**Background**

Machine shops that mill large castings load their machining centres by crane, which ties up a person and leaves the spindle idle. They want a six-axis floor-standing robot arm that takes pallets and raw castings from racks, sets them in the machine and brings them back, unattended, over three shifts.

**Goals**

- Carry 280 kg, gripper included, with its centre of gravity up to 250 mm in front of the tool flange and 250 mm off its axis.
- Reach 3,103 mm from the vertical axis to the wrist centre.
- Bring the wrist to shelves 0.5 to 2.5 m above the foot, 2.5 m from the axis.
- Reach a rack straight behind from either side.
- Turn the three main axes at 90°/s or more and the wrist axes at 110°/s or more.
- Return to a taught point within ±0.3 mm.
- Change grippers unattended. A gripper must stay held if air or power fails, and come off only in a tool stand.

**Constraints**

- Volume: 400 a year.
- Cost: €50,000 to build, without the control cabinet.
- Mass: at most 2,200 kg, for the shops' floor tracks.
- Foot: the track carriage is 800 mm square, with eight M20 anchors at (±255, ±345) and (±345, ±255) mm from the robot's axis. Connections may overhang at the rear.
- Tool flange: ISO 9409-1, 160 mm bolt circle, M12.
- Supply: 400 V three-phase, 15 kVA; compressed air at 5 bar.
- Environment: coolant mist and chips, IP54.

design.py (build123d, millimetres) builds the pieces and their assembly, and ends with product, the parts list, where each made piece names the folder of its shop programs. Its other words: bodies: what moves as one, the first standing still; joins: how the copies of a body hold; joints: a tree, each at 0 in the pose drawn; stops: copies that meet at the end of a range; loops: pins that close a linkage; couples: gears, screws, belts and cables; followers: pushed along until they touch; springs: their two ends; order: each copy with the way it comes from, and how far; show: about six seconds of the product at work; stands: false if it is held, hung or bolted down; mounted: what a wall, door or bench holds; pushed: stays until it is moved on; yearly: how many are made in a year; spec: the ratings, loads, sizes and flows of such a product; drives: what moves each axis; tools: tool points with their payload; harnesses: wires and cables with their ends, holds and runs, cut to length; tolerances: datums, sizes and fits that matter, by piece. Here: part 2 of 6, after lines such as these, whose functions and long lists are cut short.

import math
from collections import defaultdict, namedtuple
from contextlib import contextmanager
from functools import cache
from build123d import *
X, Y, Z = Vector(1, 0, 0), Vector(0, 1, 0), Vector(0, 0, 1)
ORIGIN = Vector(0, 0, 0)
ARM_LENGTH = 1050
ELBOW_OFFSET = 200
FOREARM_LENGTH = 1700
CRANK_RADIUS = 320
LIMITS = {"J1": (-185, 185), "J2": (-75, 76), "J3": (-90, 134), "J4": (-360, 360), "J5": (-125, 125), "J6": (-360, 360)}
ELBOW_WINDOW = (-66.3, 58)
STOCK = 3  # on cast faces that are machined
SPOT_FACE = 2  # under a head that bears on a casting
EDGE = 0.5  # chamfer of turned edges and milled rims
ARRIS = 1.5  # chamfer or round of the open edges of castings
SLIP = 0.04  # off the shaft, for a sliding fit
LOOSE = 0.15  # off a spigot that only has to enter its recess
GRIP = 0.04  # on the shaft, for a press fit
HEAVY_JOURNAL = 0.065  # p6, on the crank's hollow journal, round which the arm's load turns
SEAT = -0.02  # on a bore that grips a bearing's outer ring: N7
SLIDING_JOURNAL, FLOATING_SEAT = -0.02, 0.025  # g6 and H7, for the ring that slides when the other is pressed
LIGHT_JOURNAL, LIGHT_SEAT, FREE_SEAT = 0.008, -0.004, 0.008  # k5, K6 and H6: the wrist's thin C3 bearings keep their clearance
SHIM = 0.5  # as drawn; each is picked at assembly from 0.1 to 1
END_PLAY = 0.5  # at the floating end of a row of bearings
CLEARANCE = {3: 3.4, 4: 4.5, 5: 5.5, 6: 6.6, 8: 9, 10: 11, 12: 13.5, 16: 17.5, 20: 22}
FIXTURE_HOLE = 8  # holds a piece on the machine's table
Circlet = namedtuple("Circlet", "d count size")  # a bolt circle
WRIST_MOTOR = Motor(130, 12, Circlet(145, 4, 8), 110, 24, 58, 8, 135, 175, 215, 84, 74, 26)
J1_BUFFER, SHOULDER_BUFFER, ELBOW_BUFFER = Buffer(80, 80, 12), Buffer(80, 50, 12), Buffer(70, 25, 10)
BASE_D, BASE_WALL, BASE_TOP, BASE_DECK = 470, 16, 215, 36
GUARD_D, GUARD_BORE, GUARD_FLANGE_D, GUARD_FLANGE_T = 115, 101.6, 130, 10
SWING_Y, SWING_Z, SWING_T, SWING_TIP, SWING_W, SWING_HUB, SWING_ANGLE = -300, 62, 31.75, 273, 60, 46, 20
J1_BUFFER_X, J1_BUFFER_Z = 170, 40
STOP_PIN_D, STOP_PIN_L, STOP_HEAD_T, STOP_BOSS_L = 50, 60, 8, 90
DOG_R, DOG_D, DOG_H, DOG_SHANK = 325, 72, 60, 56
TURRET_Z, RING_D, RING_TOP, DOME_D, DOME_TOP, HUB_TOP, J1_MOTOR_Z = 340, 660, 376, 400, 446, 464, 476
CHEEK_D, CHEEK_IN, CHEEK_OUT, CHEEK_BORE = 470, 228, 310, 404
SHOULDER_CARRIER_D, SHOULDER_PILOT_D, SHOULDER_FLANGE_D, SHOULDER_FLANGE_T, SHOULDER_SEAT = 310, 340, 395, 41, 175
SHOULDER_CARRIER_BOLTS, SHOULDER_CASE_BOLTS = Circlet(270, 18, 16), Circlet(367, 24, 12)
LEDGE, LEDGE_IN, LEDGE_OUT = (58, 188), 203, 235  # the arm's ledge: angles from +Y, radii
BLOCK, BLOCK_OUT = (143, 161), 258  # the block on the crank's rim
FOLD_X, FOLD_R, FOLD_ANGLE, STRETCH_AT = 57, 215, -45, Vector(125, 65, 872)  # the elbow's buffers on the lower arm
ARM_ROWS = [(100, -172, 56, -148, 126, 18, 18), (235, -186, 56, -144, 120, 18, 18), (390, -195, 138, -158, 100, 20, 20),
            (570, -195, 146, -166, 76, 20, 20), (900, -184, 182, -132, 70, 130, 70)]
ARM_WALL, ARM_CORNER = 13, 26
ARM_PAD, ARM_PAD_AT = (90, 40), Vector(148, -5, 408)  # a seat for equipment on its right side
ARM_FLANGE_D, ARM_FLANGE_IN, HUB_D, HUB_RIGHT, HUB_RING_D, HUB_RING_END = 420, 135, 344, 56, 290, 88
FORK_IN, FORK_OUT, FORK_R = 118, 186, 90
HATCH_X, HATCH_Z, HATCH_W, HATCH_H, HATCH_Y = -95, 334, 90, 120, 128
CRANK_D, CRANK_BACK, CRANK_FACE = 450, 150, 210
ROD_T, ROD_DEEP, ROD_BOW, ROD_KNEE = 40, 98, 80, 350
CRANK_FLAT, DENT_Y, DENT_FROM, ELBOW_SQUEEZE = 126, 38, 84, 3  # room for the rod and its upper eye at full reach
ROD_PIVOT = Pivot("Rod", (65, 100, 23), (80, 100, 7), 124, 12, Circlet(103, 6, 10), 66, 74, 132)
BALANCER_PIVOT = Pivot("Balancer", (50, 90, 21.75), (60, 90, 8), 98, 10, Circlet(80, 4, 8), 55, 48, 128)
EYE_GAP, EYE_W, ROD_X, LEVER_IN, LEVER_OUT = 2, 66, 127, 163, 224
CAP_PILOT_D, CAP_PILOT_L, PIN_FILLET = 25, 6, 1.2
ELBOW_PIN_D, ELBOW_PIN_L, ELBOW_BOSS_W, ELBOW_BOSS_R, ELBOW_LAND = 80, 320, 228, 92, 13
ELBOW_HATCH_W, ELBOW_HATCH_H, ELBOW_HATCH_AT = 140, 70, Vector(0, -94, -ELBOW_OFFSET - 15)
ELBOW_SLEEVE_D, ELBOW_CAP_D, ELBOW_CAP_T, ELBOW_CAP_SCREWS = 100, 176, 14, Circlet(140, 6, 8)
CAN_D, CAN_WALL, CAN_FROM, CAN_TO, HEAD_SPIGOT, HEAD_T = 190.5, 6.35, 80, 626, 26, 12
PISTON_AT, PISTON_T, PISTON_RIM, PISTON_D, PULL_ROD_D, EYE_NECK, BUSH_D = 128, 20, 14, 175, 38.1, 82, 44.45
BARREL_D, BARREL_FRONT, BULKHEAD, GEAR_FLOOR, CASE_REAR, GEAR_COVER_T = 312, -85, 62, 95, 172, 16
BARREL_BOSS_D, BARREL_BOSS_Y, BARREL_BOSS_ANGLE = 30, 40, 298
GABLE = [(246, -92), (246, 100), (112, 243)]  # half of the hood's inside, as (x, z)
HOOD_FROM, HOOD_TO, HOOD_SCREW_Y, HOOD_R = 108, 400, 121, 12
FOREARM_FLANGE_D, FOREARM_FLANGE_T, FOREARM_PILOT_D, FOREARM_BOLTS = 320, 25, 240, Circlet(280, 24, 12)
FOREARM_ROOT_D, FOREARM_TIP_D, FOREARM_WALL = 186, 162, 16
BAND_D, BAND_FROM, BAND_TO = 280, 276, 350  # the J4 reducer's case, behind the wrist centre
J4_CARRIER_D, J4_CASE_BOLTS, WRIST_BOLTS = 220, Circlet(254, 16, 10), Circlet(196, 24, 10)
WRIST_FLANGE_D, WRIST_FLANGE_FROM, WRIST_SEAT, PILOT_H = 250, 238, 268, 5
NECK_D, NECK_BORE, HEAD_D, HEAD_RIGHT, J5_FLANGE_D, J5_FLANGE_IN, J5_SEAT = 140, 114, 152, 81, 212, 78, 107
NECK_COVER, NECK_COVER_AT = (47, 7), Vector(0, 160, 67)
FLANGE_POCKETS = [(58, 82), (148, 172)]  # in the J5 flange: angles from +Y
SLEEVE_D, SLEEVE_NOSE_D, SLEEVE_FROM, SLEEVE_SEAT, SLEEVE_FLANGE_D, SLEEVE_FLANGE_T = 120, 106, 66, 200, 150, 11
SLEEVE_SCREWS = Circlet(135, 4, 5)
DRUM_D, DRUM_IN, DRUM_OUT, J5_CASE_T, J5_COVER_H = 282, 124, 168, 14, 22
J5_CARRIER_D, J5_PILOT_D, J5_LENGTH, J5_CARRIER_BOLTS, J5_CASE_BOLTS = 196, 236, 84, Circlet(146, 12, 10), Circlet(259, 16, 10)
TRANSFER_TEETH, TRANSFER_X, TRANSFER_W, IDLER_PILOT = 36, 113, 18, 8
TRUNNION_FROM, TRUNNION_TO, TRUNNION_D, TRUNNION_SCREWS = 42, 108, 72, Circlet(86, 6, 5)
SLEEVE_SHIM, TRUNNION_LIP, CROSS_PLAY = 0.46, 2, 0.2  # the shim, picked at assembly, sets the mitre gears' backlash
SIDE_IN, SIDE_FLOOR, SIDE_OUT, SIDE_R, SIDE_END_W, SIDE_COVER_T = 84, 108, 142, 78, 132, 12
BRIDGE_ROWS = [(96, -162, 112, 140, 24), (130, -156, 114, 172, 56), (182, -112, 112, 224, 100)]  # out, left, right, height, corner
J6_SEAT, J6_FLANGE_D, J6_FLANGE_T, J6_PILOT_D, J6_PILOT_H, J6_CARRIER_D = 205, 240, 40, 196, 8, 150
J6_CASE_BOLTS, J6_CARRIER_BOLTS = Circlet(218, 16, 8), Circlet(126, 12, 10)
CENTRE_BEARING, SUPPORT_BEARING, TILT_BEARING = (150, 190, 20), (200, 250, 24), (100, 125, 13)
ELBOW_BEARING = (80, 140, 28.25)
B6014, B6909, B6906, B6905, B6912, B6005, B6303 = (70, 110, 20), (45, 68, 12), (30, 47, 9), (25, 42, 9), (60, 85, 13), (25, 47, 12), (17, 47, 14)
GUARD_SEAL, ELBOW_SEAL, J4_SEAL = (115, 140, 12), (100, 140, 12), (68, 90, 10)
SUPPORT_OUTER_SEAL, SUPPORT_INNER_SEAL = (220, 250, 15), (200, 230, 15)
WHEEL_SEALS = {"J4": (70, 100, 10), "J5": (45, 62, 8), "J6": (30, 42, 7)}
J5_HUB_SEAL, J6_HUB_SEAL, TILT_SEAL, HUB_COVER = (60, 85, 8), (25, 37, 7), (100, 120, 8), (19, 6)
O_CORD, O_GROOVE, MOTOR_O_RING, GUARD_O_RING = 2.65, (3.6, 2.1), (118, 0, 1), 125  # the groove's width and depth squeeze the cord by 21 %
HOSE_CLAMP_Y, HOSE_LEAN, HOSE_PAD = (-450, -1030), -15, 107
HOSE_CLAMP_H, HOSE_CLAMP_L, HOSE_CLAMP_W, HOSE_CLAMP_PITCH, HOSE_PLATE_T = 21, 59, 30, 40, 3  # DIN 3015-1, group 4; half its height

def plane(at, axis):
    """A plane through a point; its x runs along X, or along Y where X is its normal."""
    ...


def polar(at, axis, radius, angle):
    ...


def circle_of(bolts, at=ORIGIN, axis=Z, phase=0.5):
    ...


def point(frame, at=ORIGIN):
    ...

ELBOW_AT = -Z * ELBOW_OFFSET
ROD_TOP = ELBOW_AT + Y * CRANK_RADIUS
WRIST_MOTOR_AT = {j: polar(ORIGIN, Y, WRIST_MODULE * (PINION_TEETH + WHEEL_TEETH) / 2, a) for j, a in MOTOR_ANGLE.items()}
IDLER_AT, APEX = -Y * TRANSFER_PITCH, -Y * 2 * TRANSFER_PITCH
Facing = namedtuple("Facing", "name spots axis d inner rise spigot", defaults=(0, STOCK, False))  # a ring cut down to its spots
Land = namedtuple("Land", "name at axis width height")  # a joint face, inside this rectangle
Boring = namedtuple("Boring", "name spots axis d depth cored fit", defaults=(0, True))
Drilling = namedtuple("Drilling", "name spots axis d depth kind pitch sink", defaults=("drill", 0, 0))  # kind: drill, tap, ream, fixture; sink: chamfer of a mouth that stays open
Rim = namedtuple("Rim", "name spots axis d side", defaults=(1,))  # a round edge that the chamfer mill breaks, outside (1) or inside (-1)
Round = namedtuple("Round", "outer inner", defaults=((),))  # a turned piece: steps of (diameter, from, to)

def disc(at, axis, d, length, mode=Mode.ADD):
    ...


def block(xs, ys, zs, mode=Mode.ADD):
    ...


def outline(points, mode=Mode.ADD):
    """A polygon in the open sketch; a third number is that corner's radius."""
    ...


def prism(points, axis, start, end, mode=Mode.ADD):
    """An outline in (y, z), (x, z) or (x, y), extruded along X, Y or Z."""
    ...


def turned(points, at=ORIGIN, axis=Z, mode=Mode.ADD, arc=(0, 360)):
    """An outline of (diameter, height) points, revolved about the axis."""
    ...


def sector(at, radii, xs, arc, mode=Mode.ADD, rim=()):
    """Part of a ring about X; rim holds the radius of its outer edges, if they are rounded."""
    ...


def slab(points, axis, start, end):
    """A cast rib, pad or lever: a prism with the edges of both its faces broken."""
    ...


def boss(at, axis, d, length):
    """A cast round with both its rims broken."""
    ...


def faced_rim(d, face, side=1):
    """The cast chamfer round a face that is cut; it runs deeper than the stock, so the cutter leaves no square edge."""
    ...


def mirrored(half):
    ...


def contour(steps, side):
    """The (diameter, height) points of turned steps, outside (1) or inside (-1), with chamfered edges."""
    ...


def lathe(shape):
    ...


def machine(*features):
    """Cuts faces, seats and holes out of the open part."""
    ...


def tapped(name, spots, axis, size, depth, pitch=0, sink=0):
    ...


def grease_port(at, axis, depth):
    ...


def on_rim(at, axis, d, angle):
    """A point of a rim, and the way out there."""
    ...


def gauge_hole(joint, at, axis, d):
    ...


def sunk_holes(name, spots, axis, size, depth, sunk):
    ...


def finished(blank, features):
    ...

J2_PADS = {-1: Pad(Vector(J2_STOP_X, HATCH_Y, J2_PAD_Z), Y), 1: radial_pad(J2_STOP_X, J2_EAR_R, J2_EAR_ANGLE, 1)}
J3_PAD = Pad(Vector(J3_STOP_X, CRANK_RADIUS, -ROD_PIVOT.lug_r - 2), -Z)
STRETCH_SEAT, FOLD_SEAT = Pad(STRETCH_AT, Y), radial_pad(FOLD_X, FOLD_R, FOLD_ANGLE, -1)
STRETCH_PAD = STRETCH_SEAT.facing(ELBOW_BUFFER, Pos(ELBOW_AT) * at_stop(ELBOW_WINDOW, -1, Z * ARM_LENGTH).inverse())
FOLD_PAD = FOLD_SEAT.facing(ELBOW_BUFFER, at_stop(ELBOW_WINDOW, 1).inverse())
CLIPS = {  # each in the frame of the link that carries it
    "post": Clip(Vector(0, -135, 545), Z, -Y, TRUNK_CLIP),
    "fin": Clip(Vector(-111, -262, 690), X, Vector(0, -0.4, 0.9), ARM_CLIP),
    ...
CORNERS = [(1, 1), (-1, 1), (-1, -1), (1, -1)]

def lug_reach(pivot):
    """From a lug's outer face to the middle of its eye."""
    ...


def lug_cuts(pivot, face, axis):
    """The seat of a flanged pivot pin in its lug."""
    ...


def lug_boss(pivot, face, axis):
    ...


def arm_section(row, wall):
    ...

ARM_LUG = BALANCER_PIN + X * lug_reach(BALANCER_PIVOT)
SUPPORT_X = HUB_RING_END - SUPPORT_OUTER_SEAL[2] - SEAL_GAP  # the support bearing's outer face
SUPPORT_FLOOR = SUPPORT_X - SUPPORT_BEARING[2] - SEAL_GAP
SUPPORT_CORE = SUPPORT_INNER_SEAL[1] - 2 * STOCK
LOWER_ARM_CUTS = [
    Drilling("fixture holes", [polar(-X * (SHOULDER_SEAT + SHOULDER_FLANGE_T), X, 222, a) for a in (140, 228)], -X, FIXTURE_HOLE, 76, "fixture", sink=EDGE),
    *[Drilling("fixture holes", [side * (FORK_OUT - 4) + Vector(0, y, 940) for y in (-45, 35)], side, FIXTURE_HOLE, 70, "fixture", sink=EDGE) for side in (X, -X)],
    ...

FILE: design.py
@cache
def lower_arm_casting():
    top, seat, lug_in = Z * ARM_LENGTH, SHOULDER_SEAT + STOCK, ARM_LUG.X - BALANCER_PIVOT.lug_t
    with BuildPart() as arm:
        lip = Pos(Z * ARRIS) * arm_section(ARM_ROWS[-1], ARRIS)
        skin = loft([arm_section(row, 0) for row in ARM_ROWS] + [lip], ruled=True)
        # Hub, reducer flange and ledge
        turned([(0, -seat), (ARM_FLANGE_D, -seat, ARRIS), (ARM_FLANGE_D, -ARM_FLANGE_IN, 5), (HUB_D, -ARM_FLANGE_IN, 12), (HUB_D, HUB_RIGHT + 2, 6),
                (HUB_RING_D, HUB_RIGHT + 2), *faced_rim(HUB_RING_D, HUB_RING_END), (0, HUB_RING_END + STOCK)], axis=X)
        sector(ORIGIN, (LEDGE_IN, LEDGE_OUT), (-SHOULDER_SEAT - SHOULDER_FLANGE_T, -ARM_FLANGE_IN - 8), LEDGE, rim=[ARRIS])
        # The pad and the ear that meet the buffers of J2
        pad, ear, outside = J2_PADS[-1], J2_PADS[1], -SHOULDER_SEAT - SHOULDER_FLANGE_T
        slab([pad.corner(42), pad.corner(-42), pad.corner(-42, 30), pad.corner(28, 34)], X, outside, -ARM_FLANGE_IN - 2)
        slab([ear.corner(-46), ear.corner(28), ear.corner(28, 26), ear.corner(-62, 84)], X, outside, -ARM_FLANGE_IN - 6)
        for side in (1, -1):  # fork
            slab([(-84 + 24 * side, 880), (62, 880), (FORK_R - 3, ARM_LENGTH), (-FORK_R + 1, ARM_LENGTH)], X, side * FORK_IN, side * (FORK_OUT - 4))
            turned([(0, FORK_IN), (2 * FORK_R, FORK_IN, ARRIS), *faced_rim(2 * FORK_R, FORK_OUT), (0, FORK_OUT + STOCK)], top, X * side)
        slab([(HATCH_X + u * (HATCH_W / 2 + 18), HATCH_Z + v * (HATCH_H / 2 + 16), 14) for u, v in CORNERS], Y, 92, HATCH_Y)
        flank = CLIPS["flank"]
        boss((flank.seat + flank.screw) / 2, X, 56, 24)
        slab([(ARM_PAD_AT.Y + u * ARM_PAD[0] / 2, ARM_PAD_AT.Z + v * ARM_PAD[1] / 2, 10) for u, v in CORNERS], X, ARM_PAD_AT.X - 18, ARM_PAD_AT.X)
        # The room inside, open at the hub and between the cheeks
        mouth = [(845, -186, 176, -138, 71, 112, 62), (880, -118, 118, -134, 68, 66, 36), (905, -118, 118, -132, 68, 70, 38)]
        hub = [(90, -ARM_FLANGE_IN - ARM_WALL, lug_in + ARM_WALL, *ARM_ROWS[0][3:]), (235, -165, *ARM_ROWS[1][2:])]
        loft([arm_section(row, ARM_WALL) for row in hub + ARM_ROWS[2:-1] + mouth], ruled=True, mode=Mode.SUBTRACT)
        disc(-X * (ARM_FLANGE_IN + 3), X, HUB_D - 2 * ARM_WALL - 6, ARM_FLANGE_IN + 3 + lug_in, Mode.SUBTRACT)
        block((-ARM_FLANGE_IN - 24, lug_in + 16), (92, 118), (100, 150))  # bead over the hub's opening
        with BuildPart(mode=Mode.SUBTRACT):
            prism([(0, 0), (-260, -170), (0, -300), (300, -200), (300, 130), (106, 130)], X, -ARM_FLANGE_IN - 1, lug_in + 1)
            prism([(-ARM_FLANGE_IN, -310), (lug_in, -310), (lug_in, 122, 20), (-ARM_FLANGE_IN, 122, 45)], Y, -310, 310, Mode.INTERSECT)
        # A dent for the rod and its upper eye, and over it the seat of the elbow's buffer
        dent = [(90, 500), (DENT_Y, 700), (DENT_Y, 785), (STRETCH_AT.Y, 822), (STRETCH_AT.Y, 912), (90, 940)]
        with BuildPart():
            prism([(y - ARM_WALL, z) for y, z in dent[:-2]] + [(STRETCH_AT.Y - 26, 835), (STRETCH_AT.Y - 26, 905), (110, 905), (110, 500)], X, DENT_FROM - ARM_WALL, 200)
            add(skin, mode=Mode.INTERSECT)
        prism(dent, X, DENT_FROM, 200, Mode.SUBTRACT)
        disc(STRETCH_AT, -Y, ELBOW_BUFFER.d + 4, 25)
        for more, y in ((0, HATCH_Y), (6, HATCH_Y - 20)):  # the window, cored wider behind its frame for an even wall
            prism([(HATCH_X + u * (HATCH_W / 2 + more), HATCH_Z + v * (HATCH_H / 2 + more / 2), 20 - more) for u, v in CORNERS], Y, 60, y, Mode.SUBTRACT)
        prism([(flank.seat.Y + u * 30, 610 + v * 80, 28) for u, v in CORNERS], X, -220, -160, Mode.SUBTRACT)  # cable outlet
        rib = CLIPS["rib"].seat
        block((-180, rib.X + 16), (rib.Y - 18, rib.Y), (rib.Z - 14, rib.Z + 14))
        # Lug for the balancer
        prism([(120, 80), (ARM_LUG.Y + 25, ARM_LUG.Z + 48), (ARM_LUG.Y + 8, ARM_LUG.Z - 54), (90, -120)], X, lug_in, HUB_RIGHT)
        boss(ARM_LUG, -X, 2 * BALANCER_PIVOT.lug_r - 4, BALANCER_PIVOT.lug_t)
        half = ELBOW_BUFFER.d / 2 + 1
        prism([FOLD_SEAT.corner(54), FOLD_SEAT.corner(-half), (ARM_LUG.Y + 34, ARM_LUG.Z - 36), (150, -60)], X, lug_in, HUB_RIGHT)
        prism([FOLD_SEAT.corner(-half), FOLD_SEAT.corner(half), FOLD_SEAT.corner(half, 46), FOLD_SEAT.corner(14 - half, 40)], X, HUB_RIGHT, FOLD_X + half)
        lug_boss(BALANCER_PIVOT, ARM_LUG, X)
        # Cored seats
        disc(-X * (SHOULDER_SEAT - 17), -X, SHOULDER_PILOT_D - 2 * STOCK, 40, Mode.SUBTRACT)
        disc(ORIGIN, X, SUPPORT_CORE, 100, Mode.SUBTRACT)
        disc(top - X * 200, X, ELBOW_SLEEVE_D - 2 * STOCK, 400, Mode.SUBTRACT)
    return arm.part


def make_lower_arm():
    return finished(lower_arm_casting(), LOWER_ARM_CUTS)


CRANK_LUG = Vector(ROD_X + lug_reach(ROD_PIVOT), CRANK_RADIUS, 0)
CRANK_NOSE, CRANK_TRACK = SUPPORT_FLOOR - SUPPORT_INNER_SEAL[2], HUB_RING_END + 2
CRANK_CUTS = [
    Drilling("fixture holes", [polar(X * CRANK_FACE, X, 214, a) for a in (50, 125, 230, 310)], X, FIXTURE_HOLE, 62, "fixture", sink=EDGE),
    Facing("reducer face", [X * SHOULDER_SEAT], X, 400, SHOULDER_PILOT_D - 10),
    Boring("reducer pilot", [X * SHOULDER_SEAT], X, SHOULDER_PILOT_D, 14, SHOULDER_PILOT_D - 2 * STOCK),
    *lug_cuts(ROD_PIVOT, CRANK_LUG, X),
    Facing("gate", [X * CRANK_NOSE], -X, 56),
    Facing("support bearing journal", [X * SUPPORT_X], -X, SUPPORT_OUTER_SEAL[0] + 10, SUPPORT_BEARING[0] + HEAVY_JOURNAL, SUPPORT_X - CRANK_NOSE, True),
    Facing("seal track", [X * CRANK_TRACK], -X, SUPPORT_OUTER_SEAL[0] + 10, SUPPORT_OUTER_SEAL[0], CRANK_TRACK - SUPPORT_X, True),
    tapped("reducer bolts", circle_of(SHOULDER_CASE_BOLTS, X * SHOULDER_SEAT, X), X, 12, SHOULDER_SEAT - CRANK_BACK + 4),
    gauge_hole("J3", X * (CRANK_FACE - 16), X, CRANK_D),
]


@cache
def crank_casting():
    nose, seat, journal, track = CRANK_NOSE, SHOULDER_SEAT + STOCK, SUPPORT_BEARING[0] + 2 * STOCK, SUPPORT_OUTER_SEAL[0] + 2 * STOCK
    with BuildPart() as crank:
        turned([(0, nose), (journal, nose), (journal, SUPPORT_X - STOCK), (track, SUPPORT_X - STOCK), (track, 98, 4), (322, 98, 14),
                (344, CRANK_BACK, 3), (CRANK_D, CRANK_BACK, 5), (CRANK_D, CRANK_FACE, ARRIS), (0, CRANK_FACE)], axis=X)
        slab([(160, -140), (CRANK_RADIUS + 26, -58), (CRANK_RADIUS + 26, 58), (160, 140)], X, LEVER_IN, LEVER_OUT)
        boss(CRANK_LUG, -X, 2 * ROD_PIVOT.lug_r, ROD_PIVOT.lug_t)
        # The flat for the buffer of J3, and the ear for the elbow's
        half = SHOULDER_BUFFER.d / 2
        prism([J3_PAD.corner(-half), J3_PAD.corner(half), J3_PAD.corner(half, 24), J3_PAD.corner(-half, 24)], X, CRANK_LUG.X - ROD_PIVOT.lug_t, CRANK_LUG.X)
        prism([J3_PAD.corner(-half), (*J3_PAD.corner(half + 14), 24), J3_PAD.corner(half + 50, -60), J3_PAD.corner(-half, -60)], X, CRANK_BACK, CRANK_LUG.X, Mode.SUBTRACT)
        half = ELBOW_BUFFER.d / 2 + 1
        prism([FOLD_PAD.corner(-half), FOLD_PAD.corner(half), FOLD_PAD.corner(half - 8, 46), FOLD_PAD.corner(-half - 6, 46)], X, CRANK_NOSE, CRANK_BACK + 22)
        prism([FOLD_PAD.corner(0), FOLD_PAD.corner(-half - 24), FOLD_PAD.corner(-half - 30, 46), FOLD_PAD.corner(0, 46)], X, 104, CRANK_BACK + 2)
        lug_boss(ROD_PIVOT, CRANK_LUG, X)
        sector(ORIGIN, (CRANK_D / 2 - 6, BLOCK_OUT), (CRANK_BACK + 8, CHEEK_IN - 4), BLOCK, rim=[ARRIS])
        turned([(0, nose + 12), (166, nose + 12, 8), (166, SUPPORT_X - 10), (186, SUPPORT_X + 8), (186, 114, 8),  # an even wall, fed from the journal's end
                (290, 114, 8), (306, SHOULDER_SEAT - 17), (SHOULDER_PILOT_D - 2 * STOCK, SHOULDER_SEAT - 17),
                (SHOULDER_PILOT_D - 2 * STOCK, seat), (CHEEK_BORE, seat), (CHEEK_BORE, 230), (0, 230)], axis=X, mode=Mode.SUBTRACT)
        with Locations(Rot(ELBOW_SQUEEZE - ELBOW_WINDOW[0], 0, 0)):  # the hub's flat
            block((104, SHOULDER_SEAT - 17), (CRANK_FLAT - 16, CRANK_FLAT), (-90, 90))
            block((132, SHOULDER_SEAT - 17), (CRANK_FLAT - 16, 156), (-102, 102))
            block((90, CRANK_BACK), (CRANK_FLAT, 200), (-130, 130), Mode.SUBTRACT)
    return crank.part


def make_crank():
    return finished(crank_casting(), CRANK_CUTS)


def eye_land(pivot):
    """From an eye's face to its bearing."""
    return pivot.seal[2] + 1


def eye_nipple(pivot, centre=ORIGIN):
    return centre + Y * pivot.eye_d / 2, Y


def eye_cuts(pivot, *centres):
    """Seats for two tapered rollers and two seals, each side of a shoulder, and a grease way between them."""
    _, seat, width = pivot.bearing
    return [*[cut for side in (X, -X) for cut in (
        Facing("eye face", [at + side * EYE_W / 2 for at in centres], side, pivot.eye_d + 2, seat - 14),
        Boring("bearing seat", [at + side * EYE_W / 2 for at in centres], side, seat + SEAT, eye_land(pivot) + width, seat - 10))],
        *[cut for at in centres for cut in grease_port(*eye_nipple(pivot, at), (pivot.eye_d - seat) / 2 + 6)]]


def eye_rims(pivot, *centres):
    return [Rim("eye", [at + side * EYE_W / 2 for at in centres], side, pivot.eye_d - 3) for side in (X, -X)]


def eye_boss(pivot, at, cast_chamfer=False):
    """Its rims are cast with their chamfer where no cutter gets round them."""
    half, cored = EYE_W / 2 + STOCK, pivot.bearing[1] - 10
    low, high = (faced_rim(pivot.eye_d - 3, side * EYE_W / 2, side) if cast_chamfer else [(pivot.eye_d - 3, side * half)] for side in (-1, 1))
    turned([(0, -half), *low, (pivot.eye_d, 0), *high, (0, half)], at, X)
    turned([(0, -half), (cored + 3, -half), (cored, 0), (cored + 3, half), (0, half)], at, X, Mode.SUBTRACT)


ROD_SPINE = [(0, 0), (ROD_BOW - 14, ROD_KNEE - 150), (ROD_BOW, ROD_KNEE + 20), (0, ARM_LENGTH)]
ROD_CUTS = [
    Drilling("fixture holes", [Vector(ROD_T / 2, y, z) for y, z in ((34, 110), ROD_SPINE[2], (13, ARM_LENGTH - 110))], X, FIXTURE_HOLE, ROD_T + 2, "fixture",
             sink=EDGE),
    *eye_cuts(ROD_PIVOT, ORIGIN, Z * ARM_LENGTH),
    *eye_rims(ROD_PIVOT, ORIGIN, Z * ARM_LENGTH),
]


@cache
def rod_casting():
    with BuildPart() as rod:
        for y, z in ROD_SPINE:
            with BuildSketch(Plane.XY.offset(z)):
                half = [(ROD_T / 2, y - ROD_DEEP / 2 + 1, 8), (ROD_T / 2, y + ROD_DEEP / 2 - 1, 8)]
                outline([(0, y - ROD_DEEP / 2), *half, (0, y + ROD_DEEP / 2), *mirrored(half)[2:]])
        loft(ruled=True)
        for at in (ORIGIN, Z * ARM_LENGTH):
            eye_boss(ROD_PIVOT, at)
    return rod.part


def make_rod():
    return finished(rod_casting(), ROD_CUTS)


CAN_BORE, CAN_SEAT = CAN_D - 2 * CAN_WALL, 179.5
CAN_SPIGOT_D = CAN_SEAT - 0.2
CAN_SCREWS = Circlet(2, 6, 10)  # their directions


def can_holes(z):
    return [tapped("can screw", [Z * z + out * CAN_SEAT / 2], out, 10, 18) for out in circle_of(CAN_SCREWS)]


JACK_HOLES = [Vector(side * 44, -side * 62, CAN_FROM - HEAD_T) for side in (1, -1)]  # long bolts in these hold the piston while the pins are fitted or drawn
REAR_HEAD_CUTS = [
    tapped("jack holes", JACK_HOLES, -Z, 12, HEAD_T + HEAD_SPIGOT + 4),
    *eye_cuts(BALANCER_PIVOT, ORIGIN),
    Facing("spigot's end", [Z * (CAN_FROM + HEAD_SPIGOT)], Z, CAN_D, 120),
    Facing("can spigot", [Z * CAN_FROM], Z, CAN_D + 6, CAN_SPIGOT_D, HEAD_SPIGOT, True),
    *can_holes(CAN_FROM + HEAD_SPIGOT / 2),
]
FRONT_EYE_CUTS = [*eye_cuts(BALANCER_PIVOT, ORIGIN), *eye_rims(BALANCER_PIVOT, ORIGIN), Facing("rod seat", [-Z * EYE_NECK], -Z, 60), tapped("rod stud", [-Z * EYE_NECK], -Z, 20, 25)]


@cache
def rear_head_casting():
    top = CAN_FROM + HEAD_SPIGOT + STOCK
    with BuildPart() as head:
        turned([(0, CAN_FROM - HEAD_T), (CAN_D - 4, CAN_FROM - HEAD_T, 4), (CAN_D - 3, CAN_FROM + STOCK), (CAN_SEAT + 5, CAN_FROM + STOCK),
                (CAN_SEAT + 4, top), (126, top), (120, CAN_FROM + 8, 6), (0, CAN_FROM + 8)])
        prism(mirrored([(56, 20), (76, CAN_FROM - HEAD_T + 2)]), X, -22, 22)
        eye_boss(BALANCER_PIVOT, ORIGIN, cast_chamfer=True)
    return head.part


def make_balancer_rear_head():
    return finished(rear_head_casting(), REAR_HEAD_CUTS)


@cache
def front_eye_casting():
    with BuildPart() as eye:
        turned([(0, 44), (60, 44), (52, EYE_NECK + STOCK - 1), (0, EYE_NECK + STOCK)], axis=-Z)
        eye_boss(BALANCER_PIVOT, ORIGIN)
    return eye.part


def make_balancer_eye():
    return finished(front_eye_casting(), FRONT_EYE_CUTS)


def gable(grow=0.0, radius=HOOD_R):
    (x0, z0), (x1, z1), (x2, z2) = GABLE
    return mirrored([(x0 + grow, z0 - grow, 6), (x1 + grow, z1 + 0.4 * grow, radius), (x2 + 0.4 * grow, z2 + grow, radius)])


def trefoil(y, centre_r, lobe_r, boss_r=0):
    """The outline of the wrist gear case: a wheel, three pinions and the cover's screws."""
    with BuildSketch(Plane.XZ.offset(-y)) as shape:
        Circle(centre_r)
        with Locations(*[(at.X, at.Z) for at in WRIST_MOTOR_AT.values()]):
            Circle(lobe_r)
        if boss_r:
            with Locations(*GEAR_COVER_SCREWS, *GEAR_COVER_DOWELS):
                Circle(boss_r)
    return shape.sketch


GEAR_COVER_SCREWS = mirrored([(42, -98), (140, -74), (214, 0), (140, 74), (74, 140)]) + [(0, 214)]
GEAR_COVER_DOWELS = [(72, -80), (-72, -80)]
HOOD_SCREWS = [(Vector(side * GABLE[0][0], HOOD_SCREW_Y, z), X * side) for side in (1, -1) for z in (-62, 4, 70)]
ELBOW_HATCH_HOLES = [Vector(u * (ELBOW_HATCH_W / 2 - 12), v * (ELBOW_HATCH_H / 2 - 12), 0) for u, v in CORNERS]
BULKHEAD_BORE = WHEEL_SEALS["J4"][1] - 2 * STOCK
FOREARM_DOWEL, FOREARM_DOWEL_AT = (10, 30), Vector(FOREARM_BOLTS.d / 2, BARREL_FRONT, 0)
HOUSING_LUG = ROD_TOP + X * CRANK_LUG.X

ELBOW_HOUSING_CUTS = [
    Drilling("fixture holes", [Vector(x, BULKHEAD, z) for x, z in mirrored([(150, 125), (105, 180)])], -Y, FIXTURE_HOLE, 20, "fixture", sink=EDGE),
    Facing("forearm face", [Y * BARREL_FRONT], -Y, FOREARM_FLANGE_D + 6, FOREARM_PILOT_D - 12, 12),
    Boring("forearm pilot", [Y * BARREL_FRONT], -Y, FOREARM_PILOT_D, 10, FOREARM_PILOT_D - 2 * STOCK),
    Land("gear case joint", Vector(0, CASE_REAR, 0), Y, 460, 170),
    Land("gear case joint over the wheels", Vector(0, CASE_REAR, 156), Y, 176, 146),
    Land("gear case joint under the wheels", Vector(0, CASE_REAR, -99), Y, 172, 30),
    Facing("bearing boss", [Y * GEAR_FLOOR], Y, 144, 92),
    Boring("J4 wheel bearing seat", [Y * GEAR_FLOOR], Y, B6014[1] + FLOATING_SEAT, B6014[2], BULKHEAD_BORE),
    Boring("J4 wheel seal seat", [Y * (GEAR_FLOOR - B6014[2])], Y, WHEEL_SEALS["J4"][1], GEAR_FLOOR - B6014[2] - BULKHEAD + 1, BULKHEAD_BORE),
    *[cut for side in (X, -X) for cut in (
        Facing("elbow boss", [ELBOW_AT + side * ELBOW_BOSS_W / 2], side, 166, 120),
        Boring("elbow bearing seat", [ELBOW_AT + side * ELBOW_BOSS_W / 2], side, ELBOW_BEARING[1] + SEAT, ELBOW_LAND + ELBOW_BEARING[2], 126))],
    *lug_cuts(ROD_PIVOT, HOUSING_LUG, X),
    tapped("forearm bolts", circle_of(FOREARM_BOLTS, Y * BARREL_FRONT, Y), -Y, 12, 24),
    Drilling("forearm dowel", [FOREARM_DOWEL_AT], -Y, FOREARM_DOWEL[0], 19, "ream"),
    tapped("hatch screws", [plane(ELBOW_HATCH_AT, -Y).from_local_coords(at) for at in ELBOW_HATCH_HOLES], -Y, 6, 12),
    tapped("gear cover screws", [Vector(x, CASE_REAR, z) for x, z in GEAR_COVER_SCREWS], Y, 8, 18),
    Drilling("gear cover dowels", [Vector(x, CASE_REAR, z) for x, z in GEAR_COVER_DOWELS], Y, 8, 12, "ream"),
    *[tapped("hood screw", [at], axis, 6, 12) for at, axis in HOOD_SCREWS],
    tapped("clip screw", [CLIPS["gable"].screw], CLIPS["gable"].normal, 6, 12),
]


@cache
def elbow_housing_casting():
    front, half = BARREL_FRONT - STOCK, ELBOW_BOSS_W / 2
    with BuildPart() as housing:
        # The gable that carries the hood
        for y, grow in ((BULKHEAD, -34), (HOOD_FROM - 8, 0), (HOOD_SCREW_Y + 13, 0)):
            with BuildSketch(Plane.XZ.offset(-y)):
                outline(gable(grow))
        loft(ruled=True)
        for y, grow in ((BULKHEAD + 14, -40), (HOOD_FROM - 2, -14), (HOOD_SCREW_Y + 14, -14)):
            with BuildSketch(Plane.XZ.offset(-y)):
                outline(gable(grow))
        loft(ruled=True, mode=Mode.SUBTRACT)
        extrude(trefoil(BULKHEAD + 18, 114, 69, 11), amount=CASE_REAR + STOCK - BULKHEAD - 18, dir=Y)
        extrude(trefoil(BULKHEAD + 6, 114, 69), amount=14, dir=Y)
        # Barrel, neck and elbow boss
        turned([(0, front), *faced_rim(FOREARM_FLANGE_D, BARREL_FRONT, -1), (FOREARM_FLANGE_D, front + 38, 5), (BARREL_D - 28, front + 54, 20),
                (BARREL_D - 20, BULKHEAD - 16, 20), (BARREL_D, BULKHEAD + 2, 4), (BARREL_D - 40, BULKHEAD + 13), (0, BULKHEAD + 13)], axis=Y)
        turned([(0, -18), (BARREL_BOSS_D + 4, -18), (BARREL_BOSS_D, 0, 2), (0, 0)], *on_rim(Y * BARREL_BOSS_Y, Y, BARREL_D + 4, BARREL_BOSS_ANGLE))
        slab([(-70, -ELBOW_OFFSET), (ELBOW_BOSS_R - 4, -ELBOW_OFFSET), (100, -104), (-70, -90)], X, -half + 8, half - 8)
        turned([(0, -half - STOCK), (162, -half - STOCK), (162, -half + 4), (2 * ELBOW_BOSS_R, -half + 4, 3), (2 * ELBOW_BOSS_R, half - 4, 3),
                (162, half - 4), (162, half + STOCK), (0, half + STOCK)], ELBOW_AT, X)
        slab([(u * (ELBOW_HATCH_W / 2 + 2), ELBOW_HATCH_AT.Z + v * (ELBOW_HATCH_H / 2 + 2), 16) for u, v in CORNERS], Y, ELBOW_HATCH_AT.Y, -60)
        # Lever to the rod, its gusset, and its brace to the barrel
        slab([(70, -58), (136, -58), (168, -91, 40), (232, -95, 90), (CRANK_RADIUS + 38, -ELBOW_OFFSET + 52), (CRANK_RADIUS - 22, -ELBOW_OFFSET - 61),
              (150, -172, 80), (70, -128)], X, LEVER_IN, LEVER_OUT)
        prism([(20, 76), (200, 76), (200, 250), (166, 250), (112, 169), (20, 110)], Z, -132, -96)
        prism([(20, 60), (104, 60), (116, 104), (200, 116), (200, 214), (166, 214), (20, 92)], Z, -146, -130)
        prism([(90, -24), (204, 76), (204, 140), (164, 168), (104, 168), (70, 100)], Z, -106, -76)
        prism([(90, -24), (204, 76), (204, 88), (78, 88)], Z, -78, -62)
        pad, reach = STRETCH_PAD, ELBOW_BUFFER.d / 2  # it meets the elbow's buffer at full reach
        slab([pad.corner(reach), pad.corner(-reach), (236, -120), (130, -120)], X, pad.at.X - reach, LEVER_IN + 3)
        # The lever's underside runs on to the neck, and a knee props it against the elbow boss
        slab([(76, -128), (152, -170), (190, -170), (190, -128)], X, half - 12, LEVER_IN + 3)
        slab([(60, -128), (190, -128), (190, -170), (ELBOW_BOSS_R + 4, -170, 30), (ELBOW_BOSS_R - 10, -ELBOW_OFFSET - 30)], X, half - 54, half - 4)
        with BuildPart(mode=Mode.SUBTRACT) as recess:  # cored out along its middle, where pad and gusset make it thick
            prism([(108, -94, 13), (204, -120, 18), (204, -168, 18), (108, -126, 13)], X, LEVER_OUT - 22, LEVER_OUT)
            fillet(recess.edges().group_by(Axis.X)[0], 8)
        boss(HOUSING_LUG, -X, 2 * ROD_PIVOT.lug_r, ROD_PIVOT.lug_t)
        lug_boss(ROD_PIVOT, HOUSING_LUG, X)
        # Rooms
        extrude(trefoil(GEAR_FLOOR - 5, 97, 57), amount=100, dir=Y, mode=Mode.SUBTRACT)
        disc(Y * (GEAR_FLOOR - 6), Y, 140, 6 + STOCK)
        bore = FOREARM_PILOT_D - 2 * STOCK
        turned([(0, front), (bore, front), (bore, BULKHEAD + 1, 30), (BULKHEAD_BORE, BULKHEAD + 1), (BULKHEAD_BORE, 110), (0, 110)], axis=Y, mode=Mode.SUBTRACT)
        disc(ELBOW_AT - X * 130, X, 126, 260, Mode.SUBTRACT)
        prism([(u * 46, ELBOW_HATCH_AT.Z + v * 18, 12) for u, v in CORNERS], Y, ELBOW_HATCH_AT.Y, -40, Mode.SUBTRACT)  # core hole
    return housing.part


def make_elbow_housing():
    return finished(elbow_housing_casting(), ELBOW_HOUSING_CUTS)


MOTOR_FACE = CASE_REAR + GEAR_COVER_T
CASE_GREASE = [Vector(x, MOTOR_FACE, -70) for x in (-22, 22)]
GEAR_COVER_CUTS = [
    Land("motor face", Vector(0, MOTOR_FACE, 56), Y, 466, 352),
    Land("joint face", Vector(0, CASE_REAR, 56), -Y, 466, 352),
    Boring("J6 wheel bearing seat", [Y * CASE_REAR], -Y, B6906[1] + FREE_SEAT, B6906[2] + END_PLAY),
    Boring("hub relief", [Y * (CASE_REAR + B6906[2] + END_PLAY)], -Y, 40, 2, 0, False),
    Boring("motor pilots", [at + Y * CASE_REAR for at in WRIST_MOTOR_AT.values()], -Y, WRIST_MOTOR.spigot, GEAR_COVER_T + 0.5, 102),
    tapped("motor bolts", [p for at in WRIST_MOTOR_AT.values() for p in circle_of(WRIST_MOTOR.bolts, at + Y * MOTOR_FACE, Y)], Y, 8, GEAR_COVER_T + 3),
    Drilling("screw holes", [Vector(x, MOTOR_FACE, z) for x, z in GEAR_COVER_SCREWS], Y, CLEARANCE[8], GEAR_COVER_T + 1),
    Drilling("dowel holes", [Vector(x, CASE_REAR, z) for x, z in GEAR_COVER_DOWELS], -Y, 8.02, GEAR_COVER_T + 1, "ream"),
    *[cut for at in CASE_GREASE for cut in grease_port(at, Y, 18)],
]


@cache
def gear_cover_casting():
    with BuildPart() as cover:
        with BuildSketch(Plane.XZ.offset(-MOTOR_FACE - STOCK)):
            outline(mirrored([(54, -115, 30), (92, -88, 20), (210, -88, 22), (229, 0, 60), (210, 88, 22), (88, 88, 12), (88, 210, 22), (14, 229, 20)]))
        extrude(amount=GEAR_COVER_T + 2 * STOCK, taper=2)
        for at in WRIST_MOTOR_AT.values():
            turned([(0, CASE_REAR - STOCK), (104, CASE_REAR - STOCK), (102, MOTOR_FACE + STOCK), (0, MOTOR_FACE + STOCK)], at, Y, Mode.SUBTRACT)
    return cover.part


def make_gear_cover():
    return finished(gear_cover_casting(), GEAR_COVER_CUTS)


FOREARM_FRONT = BAND_TO - FOREARM_LENGTH
HOSE_UP = polar(ORIGIN, Y, 1, 270 + HOSE_LEAN)
HOSE_PADS = [Y * y + HOSE_UP * HOSE_PAD for y in HOSE_CLAMP_Y]
HOSE_SCREWS = [pad + Y.cross(HOSE_UP) * side * HOSE_CLAMP_PITCH / 2 for pad in HOSE_PADS for side in (1, -1)]
J4_GREASE = [(Vector(0, FOREARM_FRONT + 14, 0) + out * (BAND_D / 2 - 2), out) for out in (-X, -Z)]
J4_WALL = FOREARM_FRONT + 22  # keeps the grease of J4 out of the forearm
FOREARM_FIXTURES = circle_of(Circlet(FOREARM_FLANGE_D - 16, 4, FIXTURE_HOLE), Y * (BARREL_FRONT - 6), Y)
FOREARM_CUTS = [
    Drilling("fixture holes", FOREARM_FIXTURES, Y, FIXTURE_HOLE, FOREARM_FLANGE_T, "fixture", sink=EDGE),
    Facing("rear flange and spigot", [Y * BARREL_FRONT], Y, FOREARM_FLANGE_D + 4, FOREARM_PILOT_D - LOOSE, 8, True),
    Rim("rear flange", [Y * BARREL_FRONT], Y, FOREARM_FLANGE_D),
    Facing("reducer face", [Y * FOREARM_FRONT], -Y, BAND_D + 2, J4_CARRIER_D - 12),
    Boring("reducer pilot", [Y * FOREARM_FRONT], -Y, J4_CARRIER_D, 9, J4_CARRIER_D - 2 * STOCK),
    Boring("seal seat", [Y * J4_WALL], -Y, *J4_SEAL[1:], J4_SEAL[1] - 2 * STOCK),
    Facing("bolt seats", [Y * (BARREL_FRONT - FOREARM_FLANGE_T)], -Y, FOREARM_FLANGE_D + 4, FOREARM_BOLTS.d - 26, SPOT_FACE),
    Drilling("flange bolts", circle_of(FOREARM_BOLTS, Y * BARREL_FRONT, Y), Y, CLEARANCE[12], FOREARM_FLANGE_T + 1),
    Drilling("dowel hole", [FOREARM_DOWEL_AT], Y, FOREARM_DOWEL[0] + 0.03, 14, "ream"),
    gauge_hole("J4", Y * (FOREARM_FRONT + 14), Y, BAND_D - 4),
    tapped("reducer bolts", circle_of(J4_CASE_BOLTS, Y * FOREARM_FRONT, Y), -Y, 10, 21),
    tapped("hose clamp screws", HOSE_SCREWS, HOSE_UP, 6, 14),
    *[cut for at, out in J4_GREASE for cut in grease_port(at, out, 36)],
]


@cache
def forearm_casting():
    rear, front = BARREL_FRONT, FOREARM_FRONT
    neck, bore, hole = rear - FOREARM_FLANGE_T - SPOT_FACE, J4_CARRIER_D - 2 * STOCK, J4_SEAL[1] - 2 * STOCK
    with BuildPart() as forearm:
        turned([(FOREARM_PILOT_D + 2 * STOCK, rear + 8), (FOREARM_PILOT_D + 2 * STOCK, rear + STOCK), (FOREARM_FLANGE_D, rear + STOCK),
                (FOREARM_FLANGE_D, neck, 4), (246, neck, 5), (232, neck - 36, 30), (FOREARM_ROOT_D, neck - 100, 160),
                (FOREARM_TIP_D, front + 120, 110), (BAND_D - 44, front + 44, 30), (BAND_D - 4, front + 32, 6), (BAND_D - 4, front - STOCK),
                (bore, front - STOCK), (bore, J4_WALL, 4), (hole, J4_WALL), (hole, J4_WALL + 14), (204, J4_WALL + 14, 4),
                (FOREARM_TIP_D - 2 * FOREARM_WALL, front + 112, 120),
                (FOREARM_ROOT_D - 2 * FOREARM_WALL, neck - 96, 170), (200, neck - 26, 30), (206, rear + 8)], axis=Y)
        for pad in HOSE_PADS:
            with BuildSketch(plane(pad, HOSE_UP)):
                RectangleRounded(62, 40, 8)
            extrude(amount=-29)
        for at in FOREARM_FIXTURES:  # room for the heads of the fixture's screws
            disc(at, Y, 22, 12, Mode.SUBTRACT)
    return forearm.part


def make_forearm():
    return finished(forearm_casting(), FOREARM_CUTS)


NECK = [(NECK_D, 0), (NECK_D, 160, 100), (NECK_D + 12, 205, 60), (NECK_D + 30, WRIST_FLANGE_FROM - SPOT_FACE)]
BEVEL_GREASE = [on_rim(Y * 145, Y, NECK_D, 180), on_rim(X * 30, X, HEAD_D, 250)]
WRIST_BODY_CUTS = [
    Drilling("fixture holes", [polar(-X * (J5_SEAT + STOCK), X, 90, a) for a in (90, 180, 285)], -X, FIXTURE_HOLE, 34, "fixture"),
    Facing("flange rim", [Y * (WRIST_SEAT + PILOT_H)], Y, WRIST_FLANGE_D + 4, J4_CARRIER_D - 10),
    Boring("J4 carrier seat", [Y * (WRIST_SEAT + PILOT_H)], Y, J4_CARRIER_D, PILOT_H, NECK_BORE),
    Boring("sleeve flange seat", [Y * WRIST_SEAT], Y, SLEEVE_FLANGE_D + 1, SLEEVE_FLANGE_T, NECK_BORE, False),
    Boring("sleeve seat", [Y * (WRIST_SEAT - SLEEVE_FLANGE_T)], Y, SLEEVE_D, WRIST_SEAT - SLEEVE_FLANGE_T - SLEEVE_SEAT + 2, NECK_BORE),
    Facing("J5 flange rim", [-X * (J5_SEAT + PILOT_H)], -X, J5_FLANGE_D + 4, J5_CARRIER_D - 10, WRIST_FLANGE_D / 2 - J5_SEAT - PILOT_H),
    Boring("J5 carrier seat", [-X * (J5_SEAT + PILOT_H)], -X, J5_CARRIER_D, PILOT_H, NECK_BORE),
    Facing("trunnion face", [X * HEAD_RIGHT], X, 116, TRUNNION_D - 10),
    Boring("trunnion seat", [X * HEAD_RIGHT], X, TRUNNION_D, 30, TRUNNION_D - 2 * STOCK),
    Drilling("core hole cover seat", [NECK_COVER_AT + Z * 7], Z, NECK_COVER[0], 26),
    Facing("bolt seats", [Y * WRIST_FLANGE_FROM], -Y, WRIST_FLANGE_D + 4, WRIST_BOLTS.d - 20, SPOT_FACE),
    Drilling("J4 carrier bolts", circle_of(WRIST_BOLTS, Y * WRIST_SEAT, Y), Y, CLEARANCE[10], WRIST_SEAT - WRIST_FLANGE_FROM + 1),
    gauge_hole("J4", Y * (WRIST_FLANGE_FROM + 16), Y, WRIST_FLANGE_D),
    gauge_hole("J5", -X * (J5_FLANGE_IN + 18), X, J5_FLANGE_D),
    *[cut for at, out in BEVEL_GREASE for cut in grease_port(at, out, 18)],
    tapped("sleeve screws", circle_of(SLEEVE_SCREWS, Y * (WRIST_SEAT - SLEEVE_FLANGE_T), Y), Y, 5, 10),
    tapped("J5 carrier bolts", circle_of(J5_CARRIER_BOLTS, -X * J5_SEAT, X), -X, 10, 19),
    tapped("trunnion screws", circle_of(TRUNNION_SCREWS, X * HEAD_RIGHT, X), X, 5, 11),
]


@cache
def wrist_body_casting():
    rear, left = WRIST_SEAT + PILOT_H + STOCK, -WRIST_FLANGE_D / 2  # as cast, it stands level on its left rim
    with BuildPart() as body:
        turned([(0, 0), *NECK, (WRIST_FLANGE_D, WRIST_FLANGE_FROM - SPOT_FACE, 5), (WRIST_FLANGE_D, rear), (0, rear)], axis=Y)
        turned([(0, left), (J5_FLANGE_D, left), (J5_FLANGE_D, -J5_FLANGE_IN, 8), (HEAD_D, -J5_FLANGE_IN, 5), (HEAD_D, HEAD_RIGHT - 4, 8),
                (112, HEAD_RIGHT - 4), (112, HEAD_RIGHT + STOCK), (0, HEAD_RIGHT + STOCK)], axis=X)
        turned([(0, 0), (NECK_BORE, 0), (NECK_BORE, WRIST_SEAT + STOCK), (J4_CARRIER_D - 2 * STOCK, WRIST_SEAT + STOCK),
                (J4_CARRIER_D - 2 * STOCK, rear), (0, rear)], axis=Y, mode=Mode.SUBTRACT)
        turned([(0, left), (J5_CARRIER_D - 2 * STOCK, left), (J5_CARRIER_D - 2 * STOCK, -J5_SEAT - STOCK), (NECK_BORE + 6, -J5_SEAT - STOCK),
                (NECK_BORE + 6, 60, 2), (TRUNNION_D - 2 * STOCK, 60), (TRUNNION_D - 2 * STOCK, 100), (0, 100)], axis=X, mode=Mode.SUBTRACT)
        disc(Y * NECK_COVER_AT.Y, Z, 38, 100, Mode.SUBTRACT)  # core hole
        for arc in FLANGE_POCKETS:
            sector(ORIGIN, (84, 97), (-J5_FLANGE_IN - 5, -J5_FLANGE_IN), arc, Mode.SUBTRACT)
    return body.part


def make_wrist_body():
    return finished(wrist_body_casting(), WRIST_BODY_CUTS)


def side_case(x):
    """The outline of the flat case round the three transfer gears."""
    end, half = -J6_SEAT + 2, SIDE_END_W / 2
    with BuildSketch(Plane.YZ.offset(x)) as shape:
        outline([(end, -half, 24), (SIDE_R, -SIDE_R - 5, SIDE_R - 4), (SIDE_R, SIDE_R + 5, SIDE_R - 4), (end, half, 24)])
    return shape.sketch


SIDE_SCREWS = [(71, 0)] + [(y, side * z) for y, z in ((20, 68), (-82, 60), (-188, 51)) for side in (1, -1)]
TILT_SEAT = TRUNNION_LIP + TILT_BEARING[2] + END_PLAY
NOSE_D, NOSE_AT = J6_FLANGE_D - 4, -Y * (J6_SEAT - 14)
J6_GREASE = [on_rim(NOSE_AT, Y, NOSE_D, angle) for angle in (168.75, 56.25)]  # between the reducer's bolts


def j6_case_bolts(at=ORIGIN, axis=Z):
    """The place before the side case is left out: a hole there would break into it."""
    return circle_of(J6_CASE_BOLTS, at, axis, phase=0)[1:]


TILT_HOUSING_CUTS = [
    Drilling("fixture holes", [polar(-X * (DRUM_OUT + STOCK), X, 129, a) for a in (0, 112.5, 247.5)], -X, FIXTURE_HOLE, 49, "fixture"),
    Facing("J5 reducer face", [-X * DRUM_OUT], -X, DRUM_D + 6, J5_PILOT_D - 10),
    Boring("J5 reducer pilot", [-X * DRUM_OUT], -X, J5_PILOT_D, 22, J5_PILOT_D - 2 * STOCK),
    Land("side case joint", Vector(SIDE_OUT, -62, 0), X, 290, 168),
    Boring("tilt bearing seat", [X * SIDE_FLOOR], X, TILT_BEARING[1] + FLOATING_SEAT, TILT_SEAT, TILT_SEAL[1] - 2 * STOCK),
    Boring("tilt seal seat", [X * (SIDE_FLOOR - TILT_SEAT)], X, TILT_SEAL[1], SIDE_FLOOR - TILT_SEAT - SIDE_IN + 1, TILT_SEAL[1] - 2 * STOCK),
    Facing("idler seat", [IDLER_AT + X * SIDE_FLOOR], X, 24),
    Boring("trunnion recess", [APEX + X * SIDE_FLOOR], X, TILT_BEARING[0] + 2, SIDE_FLOOR - HEAD_RIGHT, TRUNNION_D - 2 * STOCK, False),
    Boring("trunnion seat", [APEX + X * HEAD_RIGHT], X, TRUNNION_D, HEAD_RIGHT - TRUNNION_FROM + 1, TRUNNION_D - 2 * STOCK),
    Facing("J6 reducer face", [-Y * J6_SEAT], -Y, J6_FLANGE_D + 4, J6_PILOT_D - 10),
    Boring("J6 reducer pilot", [-Y * J6_SEAT], -Y, J6_PILOT_D, J6_PILOT_H + 1, J6_PILOT_D - 2 * STOCK),
    tapped("J5 reducer bolts", circle_of(J5_CASE_BOLTS, -X * DRUM_OUT, X), -X, 10, 24),
    tapped("J6 reducer bolts", j6_case_bolts(-Y * J6_SEAT, Y), -Y, 8, 16),
    tapped("trunnion screws", circle_of(TRUNNION_SCREWS, APEX + X * HEAD_RIGHT, X), X, 5, 11),
    tapped("side cover screws", [Vector(SIDE_OUT, y, z) for y, z in SIDE_SCREWS], X, 5, 12),
    Drilling("idler pin", [IDLER_AT + X * SIDE_FLOOR], X, 10, SIDE_FLOOR - SIDE_IN + 1, "ream"),
    gauge_hole("J5", -X * (DRUM_IN + 22), X, DRUM_D),
    gauge_hole("J6", NOSE_AT, Y, NOSE_D),
    *[cut for at, out in J6_GREASE for cut in grease_port(at, out, 48)],
]


@cache
def tilt_housing_casting():
    bore = J6_PILOT_D - 2 * STOCK
    with BuildPart() as housing:
        # The bridge, from the drum and the side case to the J6 reducer
        for out, left, right, height, radius in BRIDGE_ROWS:
            with BuildSketch(Plane.XZ.offset(out)):
                with Locations(((left + right) / 2, 0)):
                    RectangleRounded(right - left, height, radius)
        loft()
        disc(-Y * (J6_SEAT - 26), -Y, NOSE_D, 26 + STOCK)
        turned([(0, DRUM_IN), (DRUM_D, DRUM_IN, 8), (DRUM_D, DRUM_OUT + STOCK), (0, DRUM_OUT + STOCK)], axis=-X)
        extrude(side_case(SIDE_IN), amount=SIDE_OUT + STOCK - SIDE_IN)
        # Room for the wrist body, and for its neck at both ends of J5's travel
        turned([(0, -DRUM_OUT - STOCK), (J5_PILOT_D - 2 * STOCK, -DRUM_OUT - STOCK), (J5_PILOT_D - 2 * STOCK, -DRUM_OUT + 20), (J5_PILOT_D + 3, -DRUM_OUT + 20),
                (J5_PILOT_D + 3, -DRUM_IN + 2), (J5_FLANGE_D + 10, -DRUM_IN + 10), (J5_FLANGE_D + 10, -J5_FLANGE_IN + 5, 10), (HEAD_D + 12, -J5_FLANGE_IN + 5),
                (HEAD_D + 12, SIDE_IN), (TILT_SEAL[1] - 2 * STOCK, SIDE_IN), (TILT_SEAL[1] - 2 * STOCK, SIDE_FLOOR), (TILT_BEARING[1] + 3, SIDE_FLOOR),
                (TILT_BEARING[1] + 3, 150), (0, 150)], axis=X, mode=Mode.SUBTRACT)
        for angle in LIMITS["J5"]:
            turned([(0, 0), *[(d + 6, y) for d, y, *_ in NECK], (0, WRIST_FLANGE_FROM)], axis=polar(ORIGIN, X, 1, angle), mode=Mode.SUBTRACT)
        # Rooms for the gears
        block((SIDE_FLOOR, 150), (APEX.Y, 0), (-43, 43), Mode.SUBTRACT)
        disc(IDLER_AT + X * SIDE_FLOOR, X, 18, STOCK)
        turned([(0, -39), (76, -39, 6), (76, TRUNNION_FROM + 2), (TRUNNION_D - 2 * STOCK, TRUNNION_FROM + 2), (TRUNNION_D - 2 * STOCK, HEAD_RIGHT + STOCK),
                (96, HEAD_RIGHT + STOCK), (96, SIDE_FLOOR), (105, SIDE_FLOOR), (105, 150), (0, 150)], APEX, X, Mode.SUBTRACT)
        turned([(0, -APEX.Y + 8), (73, -APEX.Y + 8), (150, J6_SEAT - J6_PILOT_H - 3), (bore, J6_SEAT - J6_PILOT_H - 3), (bore, 220), (0, 220)],
               axis=-Y, mode=Mode.SUBTRACT)
        for x, near, far in ((34, (118, 20), (182, 90)), (-30, (118, 20), (182, 90)), (-62, (123, 66), (180, 68)), (-112, (123, 50), (160, 28))):
            with BuildSketch(Plane.YZ.offset(x)):  # the bridge is hollow
                outline([(-y, side * z, 14) for side in (1, -1) for y, z in (near, far)[::side]])
        loft(ruled=True, mode=Mode.SUBTRACT)
    return housing.part


def make_tilt_housing():
    return finished(tilt_housing_casting(), TILT_HOUSING_CUTS)


J5_COVER_RIM = 11
J5_GREASE = [Vector(0, y, J5_COVER_H) for y in (-45, 45)]
J5_COVER_CUTS = [
    Facing("joint face", [ORIGIN], -Z, DRUM_D + 4, 220),
    Facing("bolt rim", [Z * J5_COVER_RIM], Z, DRUM_D + 4, 235),
    Rim("joint face", [ORIGIN], -Z, DRUM_D - 1),
    Rim("bolt rim", [Z * J5_COVER_RIM], Z, DRUM_D),
    Drilling("bolt holes", circle_of(J5_CASE_BOLTS, Z * J5_COVER_RIM), Z, CLEARANCE[10], J5_COVER_RIM + 1),
    *[tapped("grease port", [at], Z, 10, 12, 1) for at in J5_GREASE],
]


@cache
def j5_cover_casting():
    with BuildPart() as cover:
        turned([(0, J5_COVER_H), (226, J5_COVER_H, 8), (236, J5_COVER_RIM + STOCK), (DRUM_D, J5_COVER_RIM + STOCK), (DRUM_D - 1, -STOCK),
                (226, -STOCK), (214, J5_COVER_H - 9, 5), (0, J5_COVER_H - 9)])
    return cover.part


def make_j5_cover():
    return finished(j5_cover_casting(), J5_COVER_CUTS)


SIDE_TOP = SIDE_OUT + SIDE_COVER_T
SIDE_GREASE = [Vector(SIDE_TOP, y, z) for y, z in ((-36, 32), (-108, -32))]
SIDE_COVER_CUTS = [
    Land("joint face", Vector(SIDE_OUT, -62, 0), -X, 290, 168),
    Boring("idler pin seat", [IDLER_AT + X * SIDE_OUT], -X, B6303[0], IDLER_PILOT),
    *sunk_holes("screw holes", [Vector(SIDE_TOP, y, z) for y, z in SIDE_SCREWS], X, 5, SIDE_COVER_T + 1, 5.5),
    tapped("grease ports", SIDE_GREASE, X, 10, SIDE_COVER_T + 2, 1),
]


@cache
def side_cover_casting():
    with BuildPart() as cover:
        extrude(side_case(SIDE_OUT - STOCK), amount=SIDE_COVER_T + STOCK, taper=2)
        fillet(cover.edges().group_by(Axis.X)[-1], 1.5)
    return cover.part


def make_side_cover():
    return finished(side_cover_casting(), SIDE_COVER_CUTS)


# ================================================================ Turned and milled pieces

def turned_piece(shape, *features):
    with BuildPart() as piece:
        lathe(shape)
        machine(*features)
    return piece.part


GUARD_L = HUB_TOP + 8 - BASE_TOP + GUARD_FLANGE_T
GUARD_TUBE = Round([(GUARD_FLANGE_D - 2 * O_GROOVE[1], 0, O_GROOVE[0]), (GUARD_FLANGE_D + 3 * GRIP, O_GROOVE[0], GUARD_FLANGE_T - END_PLAY),
                    (GUARD_D, GUARD_FLANGE_T - END_PLAY, GUARD_L)], [(GUARD_BORE, 0, GUARD_L)])


def make_guard_tube():
    return turned_piece(GUARD_TUBE)


def tipped(x, z, radius):
    """A corner of the swing stop, from where it lies when that arm rests on its buffer."""
    return (*tuple(point(Rot(0, 0, SWING_ANGLE), (x, z, 0)))[:2], radius)


SWING_REST = J1_BUFFER_Z + J1_BUFFER.height - SWING_Z
SWING_OUTLINE = mirrored([(SWING_HUB - 14, -SWING_HUB, 44), tipped(J1_BUFFER_X - 62, SWING_REST, 20), tipped(J1_BUFFER_X + 44, SWING_REST, 4),
                          tipped(J1_BUFFER_X + 44, SWING_REST + 26, 8), (SWING_W / 2, 205, 16), (SWING_W / 2, SWING_TIP, 12)])
SWING_BORE, SWING_ROOM = STOP_PIN_D + 0.5, SWING_T + 1.25
SWING_FIXTURE = Drilling("fixture holes", [Vector(side * 60, 130, SWING_T) for side in (1, -1)], Z, FIXTURE_HOLE, SWING_T + 1, "fixture")
STOP_PIN = Round([(STOP_PIN_D - LOOSE, -STOP_PIN_L, SWING_ROOM), (STOP_PIN_D + 16, SWING_ROOM, SWING_ROOM + STOP_HEAD_T)],
                 [(CLEARANCE[12], -STOP_PIN_L, SWING_ROOM + STOP_HEAD_T)])
DOG_TIP = round(DOG_D - 2 * (DOG_H - 2) * math.tan(math.radians(SWING_ANGLE)))
DOG_SEAT = (DOG_SHANK + 1.5 * GRIP, -DOG_SHANK, 0)
DOG_CONTOUR = [*contour([DOG_SEAT, (DOG_D, 0, 2)], 1)[:-2], (DOG_D, 2), (DOG_TIP, DOG_H)]


def make_stop_pin():
    return turned_piece(STOP_PIN)


def make_swing_stop():
    """The dog tips it from one buffer onto the other, so J1 passes half a turn each way."""
    with BuildPart() as stop:
        prism(SWING_OUTLINE, Z, 0, SWING_T)
        disc(ORIGIN, Z, SWING_BORE, SWING_T, Mode.SUBTRACT)
        machine(SWING_FIXTURE)
    return stop.part


def make_stop_dog():
    """Its cone lies flat on the tipped swing stop."""
    with BuildPart() as dog:
        turned([(0, -DOG_SHANK), *DOG_CONTOUR, (0, DOG_H)])
    return dog.part


def pin_end(pivot):
    """From the lug's outer face to the far side of the bearings."""
    return pivot.lug_t + EYE_GAP + EYE_W - eye_land(pivot)


def pin_shape(pivot):
    step, end = pivot.lug_t + EYE_GAP + eye_land(pivot), pin_end(pivot) - SHIM
    return Round([(pivot.head_d, -pivot.head_t, 0), (pivot.seal[0] - SLIP / 2, 0, step), (pivot.bearing[0] + SLIDING_JOURNAL, step, end)],
                 [(CLEARANCE[12], -pivot.head_t, end - CAP_PILOT_L - 1), (CAP_PILOT_D, end - CAP_PILOT_L - 1, end)])


def pin_holes(pivot):
    return Drilling("flange holes", circle_of(pivot.screws, -Z * pivot.head_t), -Z, CLEARANCE[pivot.screws.size], pivot.head_t + 1)


def pivot_pin(pivot):
    shape = pin_shape(pivot)
    with BuildPart() as pin:
        lathe(shape)
        for d, step, _ in shape.outer[1:]:
            fillet(pin.edges().filter_by(GeomType.CIRCLE).sort_by_distance((d / 2, 0, step))[0], PIN_FILLET)
        machine(pin_holes(pivot))
    return pin.part


def cap_shape(pivot):
    """Centred in the pin, and clamped on a shim, which sets the preload of the two tapered rollers."""
    end = pin_end(pivot)
    rim = end + eye_land(pivot) + 1
    return Round([(CAP_PILOT_D - SLIP, end - CAP_PILOT_L, end), (pivot.seal[0], end, rim), (pivot.seal[1] - 2, rim, rim + 6)])

def cap_thread(pivot):
    return tapped("pivot bolt", [Z * (pin_end(pivot) - CAP_PILOT_L)], -Z, 12, CAP_PILOT_L + eye_land(pivot) + 11)


def make_rod_pin():
    return pivot_pin(ROD_PIVOT)


def make_balancer_pin():
    return pivot_pin(BALANCER_PIVOT)


def make_rod_cap():
    return turned_piece(cap_shape(ROD_PIVOT), cap_thread(ROD_PIVOT))


def make_balancer_cap():
    return turned_piece(cap_shape(BALANCER_PIVOT), cap_thread(BALANCER_PIVOT))
